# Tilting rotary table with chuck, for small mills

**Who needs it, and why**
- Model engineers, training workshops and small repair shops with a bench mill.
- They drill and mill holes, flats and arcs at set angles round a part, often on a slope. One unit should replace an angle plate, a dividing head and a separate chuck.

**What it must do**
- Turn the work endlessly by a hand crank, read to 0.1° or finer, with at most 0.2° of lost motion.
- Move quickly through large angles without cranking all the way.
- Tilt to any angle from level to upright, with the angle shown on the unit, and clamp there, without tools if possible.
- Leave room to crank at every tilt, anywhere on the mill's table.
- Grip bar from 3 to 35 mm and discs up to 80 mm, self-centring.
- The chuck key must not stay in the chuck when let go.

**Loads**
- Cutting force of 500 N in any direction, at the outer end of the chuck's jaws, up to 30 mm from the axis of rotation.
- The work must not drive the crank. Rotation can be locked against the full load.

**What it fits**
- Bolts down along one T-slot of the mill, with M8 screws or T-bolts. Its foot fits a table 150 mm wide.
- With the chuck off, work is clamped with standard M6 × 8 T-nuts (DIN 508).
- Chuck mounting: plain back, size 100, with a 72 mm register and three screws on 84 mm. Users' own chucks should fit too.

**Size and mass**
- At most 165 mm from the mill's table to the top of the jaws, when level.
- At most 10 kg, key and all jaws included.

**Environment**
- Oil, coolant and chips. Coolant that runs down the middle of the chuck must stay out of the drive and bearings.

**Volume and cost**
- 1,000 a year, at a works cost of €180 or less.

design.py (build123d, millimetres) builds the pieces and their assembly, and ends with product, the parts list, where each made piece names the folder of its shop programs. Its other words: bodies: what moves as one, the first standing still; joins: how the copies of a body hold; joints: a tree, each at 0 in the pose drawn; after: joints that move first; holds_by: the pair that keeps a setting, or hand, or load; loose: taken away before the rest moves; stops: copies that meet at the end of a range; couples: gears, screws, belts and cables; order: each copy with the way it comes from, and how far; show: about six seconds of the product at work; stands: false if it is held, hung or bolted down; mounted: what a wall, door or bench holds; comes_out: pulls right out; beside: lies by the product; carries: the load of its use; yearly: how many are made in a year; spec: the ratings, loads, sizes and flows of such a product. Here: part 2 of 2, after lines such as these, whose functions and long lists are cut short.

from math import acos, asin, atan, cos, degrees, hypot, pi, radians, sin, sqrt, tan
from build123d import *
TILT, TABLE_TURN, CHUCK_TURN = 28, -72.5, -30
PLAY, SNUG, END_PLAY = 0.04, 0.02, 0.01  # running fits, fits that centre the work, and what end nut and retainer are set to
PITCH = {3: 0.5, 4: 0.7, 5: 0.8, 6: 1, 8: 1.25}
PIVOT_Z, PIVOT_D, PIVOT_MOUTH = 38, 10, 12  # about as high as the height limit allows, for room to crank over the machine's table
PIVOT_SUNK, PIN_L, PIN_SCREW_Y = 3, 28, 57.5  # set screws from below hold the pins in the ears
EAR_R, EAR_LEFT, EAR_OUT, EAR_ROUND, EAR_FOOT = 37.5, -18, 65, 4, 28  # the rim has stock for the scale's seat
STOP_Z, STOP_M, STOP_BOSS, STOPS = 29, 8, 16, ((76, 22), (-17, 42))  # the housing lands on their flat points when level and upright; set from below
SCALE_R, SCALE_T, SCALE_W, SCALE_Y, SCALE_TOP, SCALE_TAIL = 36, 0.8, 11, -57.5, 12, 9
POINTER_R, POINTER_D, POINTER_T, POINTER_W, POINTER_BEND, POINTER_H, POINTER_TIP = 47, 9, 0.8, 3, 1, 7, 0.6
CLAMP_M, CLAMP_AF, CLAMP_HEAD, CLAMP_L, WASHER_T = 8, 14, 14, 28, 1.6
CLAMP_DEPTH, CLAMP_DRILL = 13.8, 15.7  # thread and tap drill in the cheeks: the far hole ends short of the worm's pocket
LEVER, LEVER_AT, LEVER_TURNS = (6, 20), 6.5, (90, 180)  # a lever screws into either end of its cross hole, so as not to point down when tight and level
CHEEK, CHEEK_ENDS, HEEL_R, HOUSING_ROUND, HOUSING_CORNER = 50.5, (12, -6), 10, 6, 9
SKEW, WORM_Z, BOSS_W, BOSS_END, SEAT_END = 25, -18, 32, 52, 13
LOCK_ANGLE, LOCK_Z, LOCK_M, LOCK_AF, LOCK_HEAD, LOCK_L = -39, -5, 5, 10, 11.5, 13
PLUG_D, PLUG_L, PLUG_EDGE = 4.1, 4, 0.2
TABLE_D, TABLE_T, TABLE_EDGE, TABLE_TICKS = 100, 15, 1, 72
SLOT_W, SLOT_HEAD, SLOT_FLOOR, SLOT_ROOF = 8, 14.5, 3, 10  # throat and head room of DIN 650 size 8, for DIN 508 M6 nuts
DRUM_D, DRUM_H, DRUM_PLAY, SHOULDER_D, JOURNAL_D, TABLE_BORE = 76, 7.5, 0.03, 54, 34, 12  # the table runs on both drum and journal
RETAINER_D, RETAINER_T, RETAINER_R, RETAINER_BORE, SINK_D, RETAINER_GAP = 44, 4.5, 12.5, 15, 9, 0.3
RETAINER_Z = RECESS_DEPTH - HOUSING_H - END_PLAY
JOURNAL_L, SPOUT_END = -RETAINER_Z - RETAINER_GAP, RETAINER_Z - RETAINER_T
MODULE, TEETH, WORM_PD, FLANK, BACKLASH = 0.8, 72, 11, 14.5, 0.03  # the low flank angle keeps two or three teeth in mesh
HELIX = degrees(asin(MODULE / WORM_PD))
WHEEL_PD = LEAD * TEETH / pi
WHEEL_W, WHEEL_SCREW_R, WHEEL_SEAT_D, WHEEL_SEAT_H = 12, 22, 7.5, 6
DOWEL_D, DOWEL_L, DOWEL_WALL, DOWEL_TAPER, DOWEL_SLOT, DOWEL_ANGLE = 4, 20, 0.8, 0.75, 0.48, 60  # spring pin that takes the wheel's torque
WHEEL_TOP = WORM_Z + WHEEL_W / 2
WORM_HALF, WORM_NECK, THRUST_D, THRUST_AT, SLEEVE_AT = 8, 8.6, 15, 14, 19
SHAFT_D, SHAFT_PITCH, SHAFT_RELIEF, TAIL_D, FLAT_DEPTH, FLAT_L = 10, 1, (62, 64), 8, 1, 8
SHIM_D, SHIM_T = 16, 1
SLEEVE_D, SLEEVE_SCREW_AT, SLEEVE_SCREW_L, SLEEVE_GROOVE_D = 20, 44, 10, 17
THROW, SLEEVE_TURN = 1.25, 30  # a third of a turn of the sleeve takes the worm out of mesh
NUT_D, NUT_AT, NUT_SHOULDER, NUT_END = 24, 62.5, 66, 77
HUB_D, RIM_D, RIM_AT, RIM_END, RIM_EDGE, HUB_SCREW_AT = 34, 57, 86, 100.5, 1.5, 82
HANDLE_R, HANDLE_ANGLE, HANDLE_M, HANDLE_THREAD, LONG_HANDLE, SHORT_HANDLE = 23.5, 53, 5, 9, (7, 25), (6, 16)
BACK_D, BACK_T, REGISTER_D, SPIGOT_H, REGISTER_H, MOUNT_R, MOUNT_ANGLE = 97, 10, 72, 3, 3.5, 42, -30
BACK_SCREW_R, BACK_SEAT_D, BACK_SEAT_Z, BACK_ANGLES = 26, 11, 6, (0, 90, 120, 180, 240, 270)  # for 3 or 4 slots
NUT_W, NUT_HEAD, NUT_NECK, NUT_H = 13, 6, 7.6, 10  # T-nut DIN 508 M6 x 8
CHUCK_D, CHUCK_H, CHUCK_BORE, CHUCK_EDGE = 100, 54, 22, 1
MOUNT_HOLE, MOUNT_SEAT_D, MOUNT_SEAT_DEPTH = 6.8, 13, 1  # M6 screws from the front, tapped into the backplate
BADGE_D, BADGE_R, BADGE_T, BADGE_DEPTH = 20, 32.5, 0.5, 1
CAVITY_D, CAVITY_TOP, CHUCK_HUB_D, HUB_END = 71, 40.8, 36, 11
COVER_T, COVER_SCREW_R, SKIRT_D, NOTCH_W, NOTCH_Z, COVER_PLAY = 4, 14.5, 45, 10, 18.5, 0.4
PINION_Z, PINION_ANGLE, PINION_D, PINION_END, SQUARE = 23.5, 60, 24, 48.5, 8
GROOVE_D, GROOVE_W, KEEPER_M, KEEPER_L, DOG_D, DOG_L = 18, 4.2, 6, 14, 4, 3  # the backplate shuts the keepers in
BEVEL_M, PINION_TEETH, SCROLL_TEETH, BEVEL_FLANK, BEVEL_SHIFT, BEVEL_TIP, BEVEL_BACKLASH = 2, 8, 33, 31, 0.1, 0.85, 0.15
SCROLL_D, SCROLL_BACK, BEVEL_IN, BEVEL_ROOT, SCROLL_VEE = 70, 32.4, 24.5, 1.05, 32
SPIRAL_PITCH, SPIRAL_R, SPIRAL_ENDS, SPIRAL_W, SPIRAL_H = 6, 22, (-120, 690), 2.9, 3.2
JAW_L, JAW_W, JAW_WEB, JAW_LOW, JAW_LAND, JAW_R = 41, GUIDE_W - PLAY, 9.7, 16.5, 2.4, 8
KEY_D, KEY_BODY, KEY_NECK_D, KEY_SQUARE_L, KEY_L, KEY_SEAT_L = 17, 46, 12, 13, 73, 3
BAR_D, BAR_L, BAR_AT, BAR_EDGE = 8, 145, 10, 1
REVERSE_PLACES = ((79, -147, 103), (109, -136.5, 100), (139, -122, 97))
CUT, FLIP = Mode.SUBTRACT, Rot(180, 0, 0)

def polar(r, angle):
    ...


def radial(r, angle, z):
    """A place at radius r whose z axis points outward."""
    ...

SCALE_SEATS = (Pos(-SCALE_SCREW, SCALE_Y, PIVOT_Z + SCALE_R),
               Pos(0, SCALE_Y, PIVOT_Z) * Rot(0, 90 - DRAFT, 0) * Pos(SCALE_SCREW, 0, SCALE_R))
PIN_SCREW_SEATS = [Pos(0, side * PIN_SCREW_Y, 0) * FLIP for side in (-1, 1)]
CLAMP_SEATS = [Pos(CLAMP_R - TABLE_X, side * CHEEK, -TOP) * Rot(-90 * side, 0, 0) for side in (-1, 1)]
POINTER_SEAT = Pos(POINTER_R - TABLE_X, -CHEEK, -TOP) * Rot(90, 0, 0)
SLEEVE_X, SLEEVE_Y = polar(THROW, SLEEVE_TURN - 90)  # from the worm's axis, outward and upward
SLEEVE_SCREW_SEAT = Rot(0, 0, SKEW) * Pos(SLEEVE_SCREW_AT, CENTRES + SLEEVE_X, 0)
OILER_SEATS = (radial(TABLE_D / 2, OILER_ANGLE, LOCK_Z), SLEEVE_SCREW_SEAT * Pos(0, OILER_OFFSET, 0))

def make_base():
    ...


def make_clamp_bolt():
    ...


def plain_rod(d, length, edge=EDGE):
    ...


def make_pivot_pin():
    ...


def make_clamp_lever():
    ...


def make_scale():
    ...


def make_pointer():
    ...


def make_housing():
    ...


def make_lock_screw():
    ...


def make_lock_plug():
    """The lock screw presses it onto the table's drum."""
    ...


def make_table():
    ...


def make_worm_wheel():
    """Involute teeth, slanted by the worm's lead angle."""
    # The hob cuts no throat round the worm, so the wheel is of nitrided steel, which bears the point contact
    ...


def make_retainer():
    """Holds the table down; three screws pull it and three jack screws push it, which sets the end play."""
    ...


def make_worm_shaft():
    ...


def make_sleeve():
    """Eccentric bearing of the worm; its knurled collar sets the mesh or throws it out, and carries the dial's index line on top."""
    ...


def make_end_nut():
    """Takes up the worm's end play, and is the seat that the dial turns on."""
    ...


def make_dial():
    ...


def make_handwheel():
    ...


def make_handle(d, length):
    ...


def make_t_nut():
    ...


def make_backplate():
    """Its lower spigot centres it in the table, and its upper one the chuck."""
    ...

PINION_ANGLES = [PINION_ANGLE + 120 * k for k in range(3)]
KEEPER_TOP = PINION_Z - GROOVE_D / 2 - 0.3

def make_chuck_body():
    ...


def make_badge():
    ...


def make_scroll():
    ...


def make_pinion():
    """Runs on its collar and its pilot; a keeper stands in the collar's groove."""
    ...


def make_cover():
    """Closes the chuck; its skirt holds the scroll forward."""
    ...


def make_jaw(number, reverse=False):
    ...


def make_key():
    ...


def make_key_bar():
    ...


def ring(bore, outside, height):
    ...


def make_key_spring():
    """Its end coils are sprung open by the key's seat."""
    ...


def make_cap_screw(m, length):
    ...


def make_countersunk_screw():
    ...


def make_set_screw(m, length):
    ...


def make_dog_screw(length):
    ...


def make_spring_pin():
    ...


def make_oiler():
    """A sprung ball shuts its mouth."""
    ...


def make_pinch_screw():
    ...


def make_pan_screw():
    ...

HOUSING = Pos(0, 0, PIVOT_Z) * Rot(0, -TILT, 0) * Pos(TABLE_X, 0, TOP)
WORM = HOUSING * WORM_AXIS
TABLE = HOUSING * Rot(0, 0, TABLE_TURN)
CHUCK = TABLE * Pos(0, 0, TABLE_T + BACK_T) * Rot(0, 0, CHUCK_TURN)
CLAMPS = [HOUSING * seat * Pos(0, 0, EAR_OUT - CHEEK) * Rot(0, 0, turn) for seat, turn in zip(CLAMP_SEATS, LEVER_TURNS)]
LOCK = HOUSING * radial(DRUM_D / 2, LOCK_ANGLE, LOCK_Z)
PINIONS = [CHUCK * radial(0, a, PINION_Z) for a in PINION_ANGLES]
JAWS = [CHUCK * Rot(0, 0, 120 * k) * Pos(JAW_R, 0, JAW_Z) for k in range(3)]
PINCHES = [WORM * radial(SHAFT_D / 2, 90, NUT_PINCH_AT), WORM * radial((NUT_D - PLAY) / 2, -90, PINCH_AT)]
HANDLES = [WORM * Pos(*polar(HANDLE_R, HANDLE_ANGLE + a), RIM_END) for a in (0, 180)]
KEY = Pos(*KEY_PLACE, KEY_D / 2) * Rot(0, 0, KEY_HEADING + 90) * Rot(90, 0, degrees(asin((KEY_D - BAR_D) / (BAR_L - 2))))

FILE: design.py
SPARES = [Pos(x, y, JAW_W / 2) * Rot(0, 0, a) * Rot(-90, 0, 0) for x, y, a in REVERSE_PLACES]

if __name__ == "__main__":
    pin, bolt, lever, pinion, t_nut = make_pivot_pin(), make_clamp_bolt(), make_clamp_lever(), make_pinion(), make_t_nut()
    pan, keeper, pinch, tip = make_pan_screw(), make_dog_screw(KEEPER_L), make_pinch_screw(), plain_rod(1.4, 1.5, 0.1)
    assembly = Compound(children=[
        Location() * make_base(),  # Base-1
        *[Pos(0, side * (EAR_OUT - PIVOT_SUNK), PIVOT_Z) * Rot(90 * side, 0, 0) * pin for side in (-1, 1)],  # Pivot pin
        *[seat * Pos(0, 0, 12 + (PIVOT_D - PLAY) / 2 - PIVOT_Z) * make_set_screw(5, 12) for seat in PIN_SCREW_SEATS],  # Pivot screw
        *[Pos(x, y, STOP_Z - 8) * FLIP * make_set_screw(STOP_M, 8) for x, y in STOPS],  # Stop screw
        Location() * make_scale(),  # Tilt scale-1
        *[seat * Pos(0, 0, SCALE_T) * pan for seat in SCALE_SEATS],  # Scale screw
        HOUSING * make_housing(),  # Housing-1
        *[place * ring(8.4, 16, WASHER_T) for place in CLAMPS],  # Clamp washer
        *[place * Pos(0, 0, WASHER_T) * bolt for place in CLAMPS],  # Clamp bolt
        *[place * radial(CLAMP_AF / 2, 90, WASHER_T + LEVER_AT) * lever for place in CLAMPS],  # Clamp lever
        HOUSING * POINTER_SEAT * make_pointer(),  # Pointer-1
        HOUSING * POINTER_SEAT * Pos(0, 0, POINTER_T) * pan,  # Pointer screw-1
        *[HOUSING * seat * make_oiler() for seat in OILER_SEATS],  # Oiler
        LOCK * make_lock_plug(),  # Lock plug-1
        LOCK * Pos(0, 0, PLUG_L + LOCK_L) * Rot(0, 0, 30) * make_lock_screw(),  # Lock screw-1
        TABLE * make_table(),  # Table-1
        TABLE * Pos(0, 0, WORM_Z) * make_worm_wheel(),  # Worm wheel-1
        *[TABLE * Pos(*polar(WHEEL_SCREW_R, 120 * k), WHEEL_TOP - WHEEL_W + WHEEL_SEAT_H) * FLIP * make_cap_screw(4, 12) for k in range(3)],  # Wheel screw
        TABLE * Rot(0, 0, DOWEL_ANGLE) * Pos(WHEEL_SCREW_R, 0, WHEEL_TOP - WHEEL_W) * FLIP * make_spring_pin(),  # Wheel pin-1
        TABLE * Pos(0, 0, RETAINER_Z) * FLIP * make_retainer(),  # Retainer-1
        *[TABLE * Pos(*polar(RETAINER_R, 120 * k), RETAINER_Z - RETAINER_T) * FLIP * make_countersunk_screw() for k in range(3)],  # Retainer screw
        *[TABLE * Pos(*polar(RETAINER_R, 60 + 120 * k), -JOURNAL_L - 5) * FLIP * make_set_screw(4, 5) for k in range(3)],  # Jack screw
        WORM * make_worm_shaft(),  # Worm shaft-1
        WORM * Rot(0, 0, SLEEVE_TURN) * make_sleeve(),  # Sleeve-1
        HOUSING * SLEEVE_SCREW_SEAT * Pos(0, 0, WORM_Z + SLEEVE_Y + SLEEVE_GROOVE_D / 2 + SLEEVE_SCREW_L) * make_dog_screw(SLEEVE_SCREW_L),  # Sleeve screw-1
        *[WORM * Pos(0, 0, z - SHIM_T) * ring(SHAFT_D, SHIM_D, SHIM_T) for z in (SLEEVE_AT, NUT_AT)],  # Thrust washer
        WORM * make_end_nut(),  # End nut-1
        WORM * make_dial(),  # Dial-1
        *[place * pinch for place in PINCHES],  # Pinch screw
        *[place * tip for place in PINCHES],  # Pinch tip
        WORM * make_handwheel(),  # Handwheel-1
        WORM * radial(TAIL_D / 2 - FLAT_DEPTH + 12, -90, HUB_SCREW_AT) * make_set_screw(5, 12),  # Hub screw-1
        HANDLES[0] * make_handle(*LONG_HANDLE),  # Long handle-1
        HANDLES[1] * make_handle(*SHORT_HANDLE),  # Short handle-1
        *[TABLE * Rot(0, 0, 90 * k) * Pos(BACK_SCREW_R, 0, SLOT_ROOF) * t_nut for k in range(4)],  # T-nut
        TABLE * Pos(0, 0, TABLE_T) * make_backplate(),  # Backplate-1
        *[TABLE * Pos(*polar(BACK_SCREW_R, 90 * k), TABLE_T + BACK_SEAT_Z) * make_cap_screw(6, 16) for k in range(4)],  # Backplate screw
        CHUCK * make_chuck_body(),  # Chuck body-1
        *[CHUCK * Pos(*polar(MOUNT_R, MOUNT_ANGLE + 120 * k), CHUCK_H - MOUNT_SEAT_DEPTH) * make_cap_screw(6, 60) for k in range(3)],  # Mounting screw
        CHUCK * Pos(*polar(BADGE_R, PINION_ANGLE), CHUCK_H - BADGE_DEPTH) * make_badge(),  # Badge-1
        CHUCK * Pos(0, 0, PINION_Z) * make_scroll(),  # Scroll-1
        *[place * pinion for place in PINIONS],  # Pinion
        *[CHUCK * Pos(*polar(MOUNT_R, a), KEEPER_TOP - KEEPER_L) * FLIP * keeper for a in PINION_ANGLES],  # Pinion keeper
        CHUCK * make_cover(),  # Cover-1
        *[CHUCK * Pos(*polar(COVER_SCREW_R, 120 * k), HUB_END - COVER_T) * FLIP * make_cap_screw(3, 10) for k in range(3)],  # Cover screw
        JAWS[0] * make_jaw(1),  # Jaw one-1
        JAWS[1] * make_jaw(2),  # Jaw two-1
        JAWS[2] * make_jaw(3),  # Jaw three-1
        SPARES[0] * make_jaw(1, reverse=True),  # Reverse jaw one-1
        SPARES[1] * make_jaw(2, reverse=True),  # Reverse jaw two-1
        SPARES[2] * make_jaw(3, reverse=True),  # Reverse jaw three-1
        KEY * make_key(),  # Key-1
        KEY * radial(-BAR_L / 2, 0, BAR_AT) * make_key_bar(),  # Key bar-1
        KEY * Pos(0, 0, KEY_BODY) * make_key_spring(),  # Key spring-1
    ])


def at(place):
    return list(place.position)


def way(place, z=1):
    return list(Plane(place).z_dir * z)


def copies(name, count):
    return [f"{name}-{k + 1}" for k in range(count)]


def made(name, material, finish, *threads):
    return {name: {"folder": name.lower().replace(" ", "_").replace("-", "_"), "material": material, "finish": finish, **({"threads": threads} if threads else {})}}


def thread(male, m, place, depth, pitch=None):
    return {"male": male, "d": m, "pitch": pitch or PITCH[m], "from": at(place), "to": at(place * Pos(0, 0, -depth))}


def put(names, direction, travel, **more):
    return {"put": [names] if isinstance(names, str) else names, "from": direction, "travel": travel, **more}


FREE, ALLOY = "free-cutting steel 11SMnPb30", "alloy steel 42CrMo4"
NUMBERS = ("one", "two", "three")
JAW_OUT = [way(place * Rot(0, 90, 0)) for place in JAWS]
JAW_RANGE = [JAW_LAND / 2 * tan(radians(30)) - JAW_R, 13.5]  # from shut until the third jaw has only one tooth left in the scroll
SCROLL_RANGE = [-360 * s / SPIRAL_PITCH for s in JAW_RANGE[::-1]]
BEVEL_RATIO = SCROLL_TEETH / PINION_TEETH
KEY_RANGE = [-BEVEL_RATIO * a for a in SCROLL_RANGE[::-1]]
SLACK = {"near clamp": 30, "far clamp": 30}
THREAD_LOCKED = ((copies("Stop screw", 2), "Base-1"), (copies("Jack screw", 3), "Retainer-1"), (copies("Pinion keeper", 3), "Chuck body-1"),
                 (["Long handle-1", "Short handle-1"], "Handwheel-1"))
AXIS, BELOW, ALONG = way(HOUSING), way(HOUSING, -1), way(WORM)

product = {
    "name": "Tilting rotary table 100 mm, 72:1, with three-jaw chuck",
    "yearly": 1000,
    "pieces": {
        **made("Base", "cast iron", "black paint"),
        **made("Housing", "cast iron", "black paint", *[thread(False, CLAMP_M, seat, CLAMP_DEPTH) for seat in CLAMP_SEATS],
               thread(False, LOCK_M, radial(CHEEK, LOCK_ANGLE, LOCK_Z), CHEEK - DRUM_D / 2)),
        **made("Pivot pin", "steel C45", "blackened steel"),
        **made("Clamp bolt", ALLOY, "zinc steel", thread(True, CLAMP_M, Location(), CLAMP_L), thread(False, HANDLE_M, radial(CLAMP_AF / 2, 90, LEVER_AT), CLAMP_AF)),
        **made("Clamp lever", ALLOY, "blackened steel", thread(True, HANDLE_M, Location(), HANDLE_THREAD)),
        **made("Tilt scale", "aluminium 5052-H32", "aluminium"),
        **made("Pointer", "stainless steel 304", "stainless steel"),
        **made("Lock screw", ALLOY, "zinc steel", thread(True, LOCK_M, Location(), LOCK_L)),
        **made("Lock plug", "bronze CuAl10", "bronze"),
        **made("Table", "ductile iron", "steel"),
        **made("Worm wheel", ALLOY, "steel"),
        **made("Retainer", FREE, "steel"),
        **made("Worm shaft", ALLOY, "steel", thread(True, SHAFT_D, Pos(0, 0, NUT_END), NUT_END - SHAFT_RELIEF[1], SHAFT_PITCH)),
        **made("Sleeve", FREE, "steel"),
        **made("End nut", FREE, "steel", thread(False, SHAFT_D, Pos(0, 0, NUT_END), NUT_END - NUT_AT, SHAFT_PITCH)),
        **made("Dial", FREE, "chrome"),
        **made("Handwheel", FREE, "blackened steel", *[thread(False, HANDLE_M, Pos(*polar(HANDLE_R, HANDLE_ANGLE + a), RIM_END), RIM_END - RIM_AT) for a in (0, 180)]),
        **made("Long handle", ALLOY, "blackened steel", thread(True, HANDLE_M, Location(), HANDLE_THREAD)),
        **made("Short handle", ALLOY, "blackened steel", thread(True, HANDLE_M, Location(), HANDLE_THREAD)),
        **made("Backplate", "steel C45", "steel"),
        **made("Chuck body", "ductile iron", "steel"),
        **made("Badge", "aluminium 5052-H32", "#1080e8 paint"),
        **made("Scroll", ALLOY, "steel"),
        **made("Pinion", ALLOY, "blackened steel"),
        **made("Cover", "cast iron", "cast iron"),
        **{name: piece for kind in ("Jaw", "Reverse jaw") for n in NUMBERS for name, piece in made(f"{kind} {n}", "tool steel O1", "steel").items()},
        **made("Key", ALLOY, "steel"),
        **made("Key bar", "steel C45", "steel"),
        **made("Key spring", "spring steel", "steel"),
        "Scale screw": {"bought": "ISO7045 M3x5"},
        "Pointer screw": {"bought": "ISO7045 M3x5"},
        "Clamp washer": {"bought": "ISO7089 M8", "finish": "blackened steel"},
        "Wheel screw": {"bought": "ISO4762 M4x12"},
        "Retainer screw": {"bought": "ISO10642 M4x12"},
        "Jack screw": {"bought": "ISO4026 M4x5"},
        "Pivot screw": {"bought": "ISO4026 M5x12"},
        "Stop screw": {"bought": "ISO4026 M8x8"},
        "Hub screw": {"bought": "ISO4026 M5x12"},
        "Backplate screw": {"bought": "ISO4762 M6x16"},
        "Mounting screw": {"bought": "ISO4762 M6x60", "finish": "blackened steel"},
        "Cover screw": {"bought": "ISO4762 M3x10"},
        "T-nut": {"bought": "T-slot nut DIN 508 M6 x 8", "material": "steel, class 10", "finish": "blackened steel", "grams": 9,
                  "threads": [thread(False, 6, Pos(0, 0, NUT_H - NUT_HEAD), NUT_H)]},
        "Oiler": {"bought": "drive-in ball oiler DIN 3410 F, 6 x 6", "material": "brass", "finish": "brass", "grams": 1},
        "Thrust washer": {"bought": "shim ring 10 x 16 x 1, steel, DIN 988", "material": "steel strip, cold rolled", "finish": "steel", "grams": 1},
        "Wheel pin": {"bought": "slotted spring pin ISO 8752 4 x 20, heavy duty, 11.24 kN", "material": "spring steel", "finish": "oiled spring steel", "grams": 1.2},
        **{name: {"bought": f"dog-point set screw DIN 915 M6 x {length}", "material": "steel, 45H", "finish": "black steel", "grams": grams,
                  "threads": [thread(True, KEEPER_M, Location(), length - DOG_L)]} for name, length, grams in (("Pinion keeper", KEEPER_L, 2), ("Sleeve screw", SLEEVE_SCREW_L, 1.3))},
        "Pinch screw": {"bought": "set screw with brass tip M3 x 6, socket 1.5", "material": "steel, 45H", "finish": "black steel", "grams": 0.2,
                        "threads": [thread(True, 3, Pos(0, 0, 6), 5.3)]},
        "Pinch tip": {"bought": "set screw with brass tip M3 x 6, socket 1.5", "material": "brass", "finish": "brass", "grams": 0.02},
    },
    "bodies": {
        "base": ["Base-1"],
        # The sleeve turns to set the mesh when its screw is slack, the plug slides, and the washers lie loose on their bolts
        "housing": ["Housing-1", "Pointer-1", "Pointer screw-1", "Lock plug-1", "Sleeve-1", "Sleeve screw-1", *copies("Clamp washer", 2), *copies("Oiler", 2)],
        # Each lever goes into the end of its cross hole that is the upper one when the bolt is tight and the table level
        "near bolt": ["Clamp bolt-1", "Clamp lever-1"],
        "far bolt": ["Clamp bolt-2", "Clamp lever-2"],
        "lock screw": ["Lock screw-1"],
        # Dial and nut turn on their seats when their pinch screws are slack, and the thrust washers float
        "worm": ["Worm shaft-1", "End nut-1", "Dial-1", "Handwheel-1", "Hub screw-1", "Long handle-1", "Short handle-1",
                 *copies("Thrust washer", 2), *copies("Pinch screw", 2), *copies("Pinch tip", 2)],
        "table": ["Table-1", "Worm wheel-1", "Wheel pin-1", "Retainer-1", "Backplate-1", "Chuck body-1", "Badge-1", "Cover-1", *copies("T-nut", 4), *copies("Backplate screw", 4),
                  *[copy for name in ("Wheel screw", "Retainer screw", "Jack screw", "Mounting screw", "Pinion keeper", "Cover screw") for copy in copies(name, 3)]],
        "scroll": ["Scroll-1"],
        **{f"pinion {n}": [f"Pinion-{k + 1}"] for k, n in enumerate(NUMBERS)},
        **{f"jaw {n}": [f"Jaw {n}-1"] for n in NUMBERS},
        "key": ["Key-1", "Key bar-1", "Key spring-1"],
    },
    "joins": [*[[oiler, "Housing-1", "press"] for oiler in copies("Oiler", 2)], *[["Wheel pin-1", name, "press"] for name in ("Worm wheel-1", "Table-1")],
              ["Badge-1", "Chuck body-1", "glue"], ["Key bar-1", "Key-1", "press"], ["Key spring-1", "Key-1", "press"],
              *[[screw, piece, "glue"] for screws, piece in THREAD_LOCKED for screw in screws]],  # thread-locking compound
    "joints": [
        {"name": "tilt", "type": "hinge", "on": "base", "moves": "housing", "at": [0, 0, PIVOT_Z], "axis": [0, -1, 0], "range": [-TILT, 90 - TILT],
         "after": SLACK, "holds_by": ["Clamp washer-1", "Base-1"]},
        *[{"name": f"{side} clamp", "type": "screw", "on": "housing", "moves": f"{side} bolt", "at": at(place), "axis": way(place), "pitch": PITCH[CLAMP_M],
           "range": [0, 12 * 360], "comes_out": True} for side, place in zip(("near", "far"), CLAMPS)],
        {"name": "lock", "type": "screw", "on": "housing", "moves": "lock screw", "at": at(LOCK), "axis": way(LOCK), "pitch": PITCH[LOCK_M], "range": [0, 11 * 360], "comes_out": True},
        {"name": "crank", "type": "hinge", "on": "housing", "moves": "worm", "at": at(WORM * Pos(0, 0, SLEEVE_SCREW_AT)), "axis": ALONG, "after": {"lock": 180}},
        {"name": "rotation", "type": "hinge", "on": "housing", "moves": "table", "at": at(HOUSING), "axis": AXIS, "holds_by": ["Lock plug-1", "Table-1"]},
        # Scroll and pinions have no stop outward: they turn on until the jaws drop out
        {"name": "scroll", "type": "hinge", "on": "table", "moves": "scroll", "at": at(CHUCK * Pos(0, 0, SCROLL_BACK)), "axis": AXIS, "range": SCROLL_RANGE},
        *[{"name": f"pinion {n}", "type": "hinge", "on": "table", "moves": f"pinion {n}", "at": at(place * Pos(0, 0, MOUNT_R)), "axis": way(place), "range": KEY_RANGE}
          for n, place in zip(NUMBERS, PINIONS)],
        *[{"name": f"jaw {n}", "type": "slide", "on": "table", "moves": f"jaw {n}", "at": at(place), "axis": out, "range": JAW_RANGE, "comes_out": True}
          for n, place, out in zip(NUMBERS, JAWS, JAW_OUT)],
        {"name": "key", "type": "slide", "on": "base", "moves": "key", "at": at(KEY), "axis": [0, 0, 1], "range": [0, 60], "loose": True},  # picked up before use
    ],
    "stops": [{"joint": "tilt", "at": end, "between": ["Housing-1", screw]} for end, screw in zip((-TILT, 90 - TILT), copies("Stop screw", 2))]
    + [{"joint": "pinion one", "at": KEY_RANGE[0], "between": ["Jaw one-1", "Jaw two-1"]}],
    "couples": [
        {"follows": "rotation", "drive": "crank", "ratio": 1 / TEETH, "between": ["Worm wheel-1", "Worm shaft-1"]},
        {"follows": "scroll", "drive": "pinion one", "ratio": -1 / BEVEL_RATIO, "between": ["Scroll-1", "Pinion-1"]},
        *[{"follows": f"pinion {NUMBERS[k]}", "drive": "scroll", "ratio": -BEVEL_RATIO, "between": [f"Pinion-{k + 1}", "Scroll-1"]} for k in (1, 2)],
        *[{"follows": f"jaw {n}", "drive": "scroll", "ratio": -SPIRAL_PITCH / 360, "between": [f"Jaw {n}-1", "Scroll-1"]} for n in NUMBERS],
    ],
    "order": [
        {"group": "worm", "steps": [
            {"put": ["Worm shaft-1"]}, put("Thrust washer-1", ALONG, 90), put("Sleeve-1", ALONG, 90), put("Thrust washer-2", ALONG, 40), put("End nut-1", ALONG, 40),
            put(["Pinch screw-1", "Pinch tip-1"], way(PINCHES[0]), 15), put("Dial-1", ALONG, 40), put(["Pinch screw-2", "Pinch tip-2"], way(PINCHES[1]), 15),
            put("Handwheel-1", ALONG, 30), put("Hub screw-1", way(PINCHES[1]), 30), put(["Long handle-1", "Short handle-1"], ALONG, 15)]},
        {"group": "table", "steps": [{"put": ["Table-1"]}, put("Worm wheel-1", BELOW, 25), put([*copies("Wheel screw", 3), "Wheel pin-1"], BELOW, 30)]},
        {"group": "head", "steps": [
            {"put": ["Housing-1"]}, *[put(f"Oiler-{k + 1}", way(HOUSING * seat), 10) for k, seat in enumerate(OILER_SEATS)],
            put("@worm", ALONG, 70), put("Sleeve screw-1", AXIS, 15),
            put("@table", AXIS, 40, lead=pi * WHEEL_PD / tan(radians(HELIX)), at=at(HOUSING)),
            put("Retainer-1", BELOW, 10), put([*copies("Retainer screw", 3), *copies("Jack screw", 3)], BELOW, 15),
            put("Lock plug-1", way(LOCK), 20), put("Lock screw-1", way(LOCK), 15)]},
        {"group": "chuck", "steps": [
            {"put": ["Chuck body-1"]}, *[put(f"Jaw {n}-1", out, 50) for n, out in zip(NUMBERS, JAW_OUT)], put("Scroll-1", BELOW, 45),
            *[put(f"Pinion-{k + 1}", way(place), 40) for k, place in enumerate(PINIONS)], put(copies("Pinion keeper", 3), BELOW, 20),
            put("Cover-1", BELOW, 35), put(copies("Cover screw", 3), BELOW, 20), put("Badge-1", AXIS, 25)]},
        {"group": "key", "steps": [{"put": ["Key-1"]}, put("Key bar-1", way(KEY * radial(0, 0, 0), -1), 90), put("Key spring-1", way(KEY), 35)]},
        {"put": ["Base-1"]}, put("Tilt scale-1", [1, 0, 1], 30), *[put(f"Scale screw-{k + 1}", way(seat), 10) for k, seat in enumerate(SCALE_SEATS)],
        put("@head", [0, 0, 1], 60),
        *[put(f"{name}-{k + 1}", way(place), 35) for name in ("Pivot pin", "Clamp washer", "Clamp bolt") for k, place in enumerate(CLAMPS)],
        put([*copies("Pivot screw", 2), *copies("Stop screw", 2)], [0, 0, -1], 40),
        *[put(f"Clamp lever-{k + 1}", way(place * radial(0, 90, 0)), 15) for k, place in enumerate(CLAMPS)],
        put("Pointer-1", way(HOUSING * POINTER_SEAT * Rot(0, 20, 0)), 20), put("Pointer screw-1", [0, -1, 0], 15),
        *[put(f"T-nut-{k + 1}", way(TABLE * radial(0, 90 * k, 0)), 35) for k in range(4)],
        put("Backplate-1", AXIS, 20), put(copies("Backplate screw", 4), AXIS, 25), put("@chuck", AXIS, 20), put(copies("Mounting screw", 3), AXIS, 80),
        put("@key", [0, 0, 1], 20), put([f"Reverse jaw {n}-1" for n in NUMBERS], [0, 0, 1], 20),
    ],
    "show": [
        {"move": {"pinion one": 1440}, "seconds": 0.8}, {"move": {"pinion one": -720}, "seconds": 1},
        {"move": {**SLACK, "lock": 180}, "seconds": 0.4}, {"move": {"tilt": 90 - TILT}, "seconds": 1}, {"move": {"tilt": 0}, "seconds": 0.8},
        {"move": {"near clamp": 0, "far clamp": 0}, "seconds": 0.3}, {"move": {"crank": 2160}, "seconds": 2.5, "steady": True},
    ],
    "stands": False,
    "mounted": ["Base-1"],
    "beside": ["Key-1", "Key bar-1", "Key spring-1", *[f"Reverse jaw {n}-1" for n in NUMBERS]],
    "carries": [{"on": [f"Jaw {n}-1" for n in NUMBERS], "newtons": 500}],
    "spec": {
        "mates": [["Chuck body-1", "plain chuck 100", at(CHUCK), BELOW], ["Backplate-1", "back plate 100", at(CHUCK), AXIS], ["Table-1", "T-slot 8"]],
        "work": [{"drive": "crank", "by": "hand", "out": "rotation", "travel": 5, "newtons": 15000}],
        "loads": [{"joint": "rotation", "newton_metres": 15}, {"joint": "pinion one", "newton_metres": 30},
                  *[{"joint": clamp, "newton_metres": 16} for clamp in SLACK]],  # the clamps by a spanner on their hexagons
    },
}
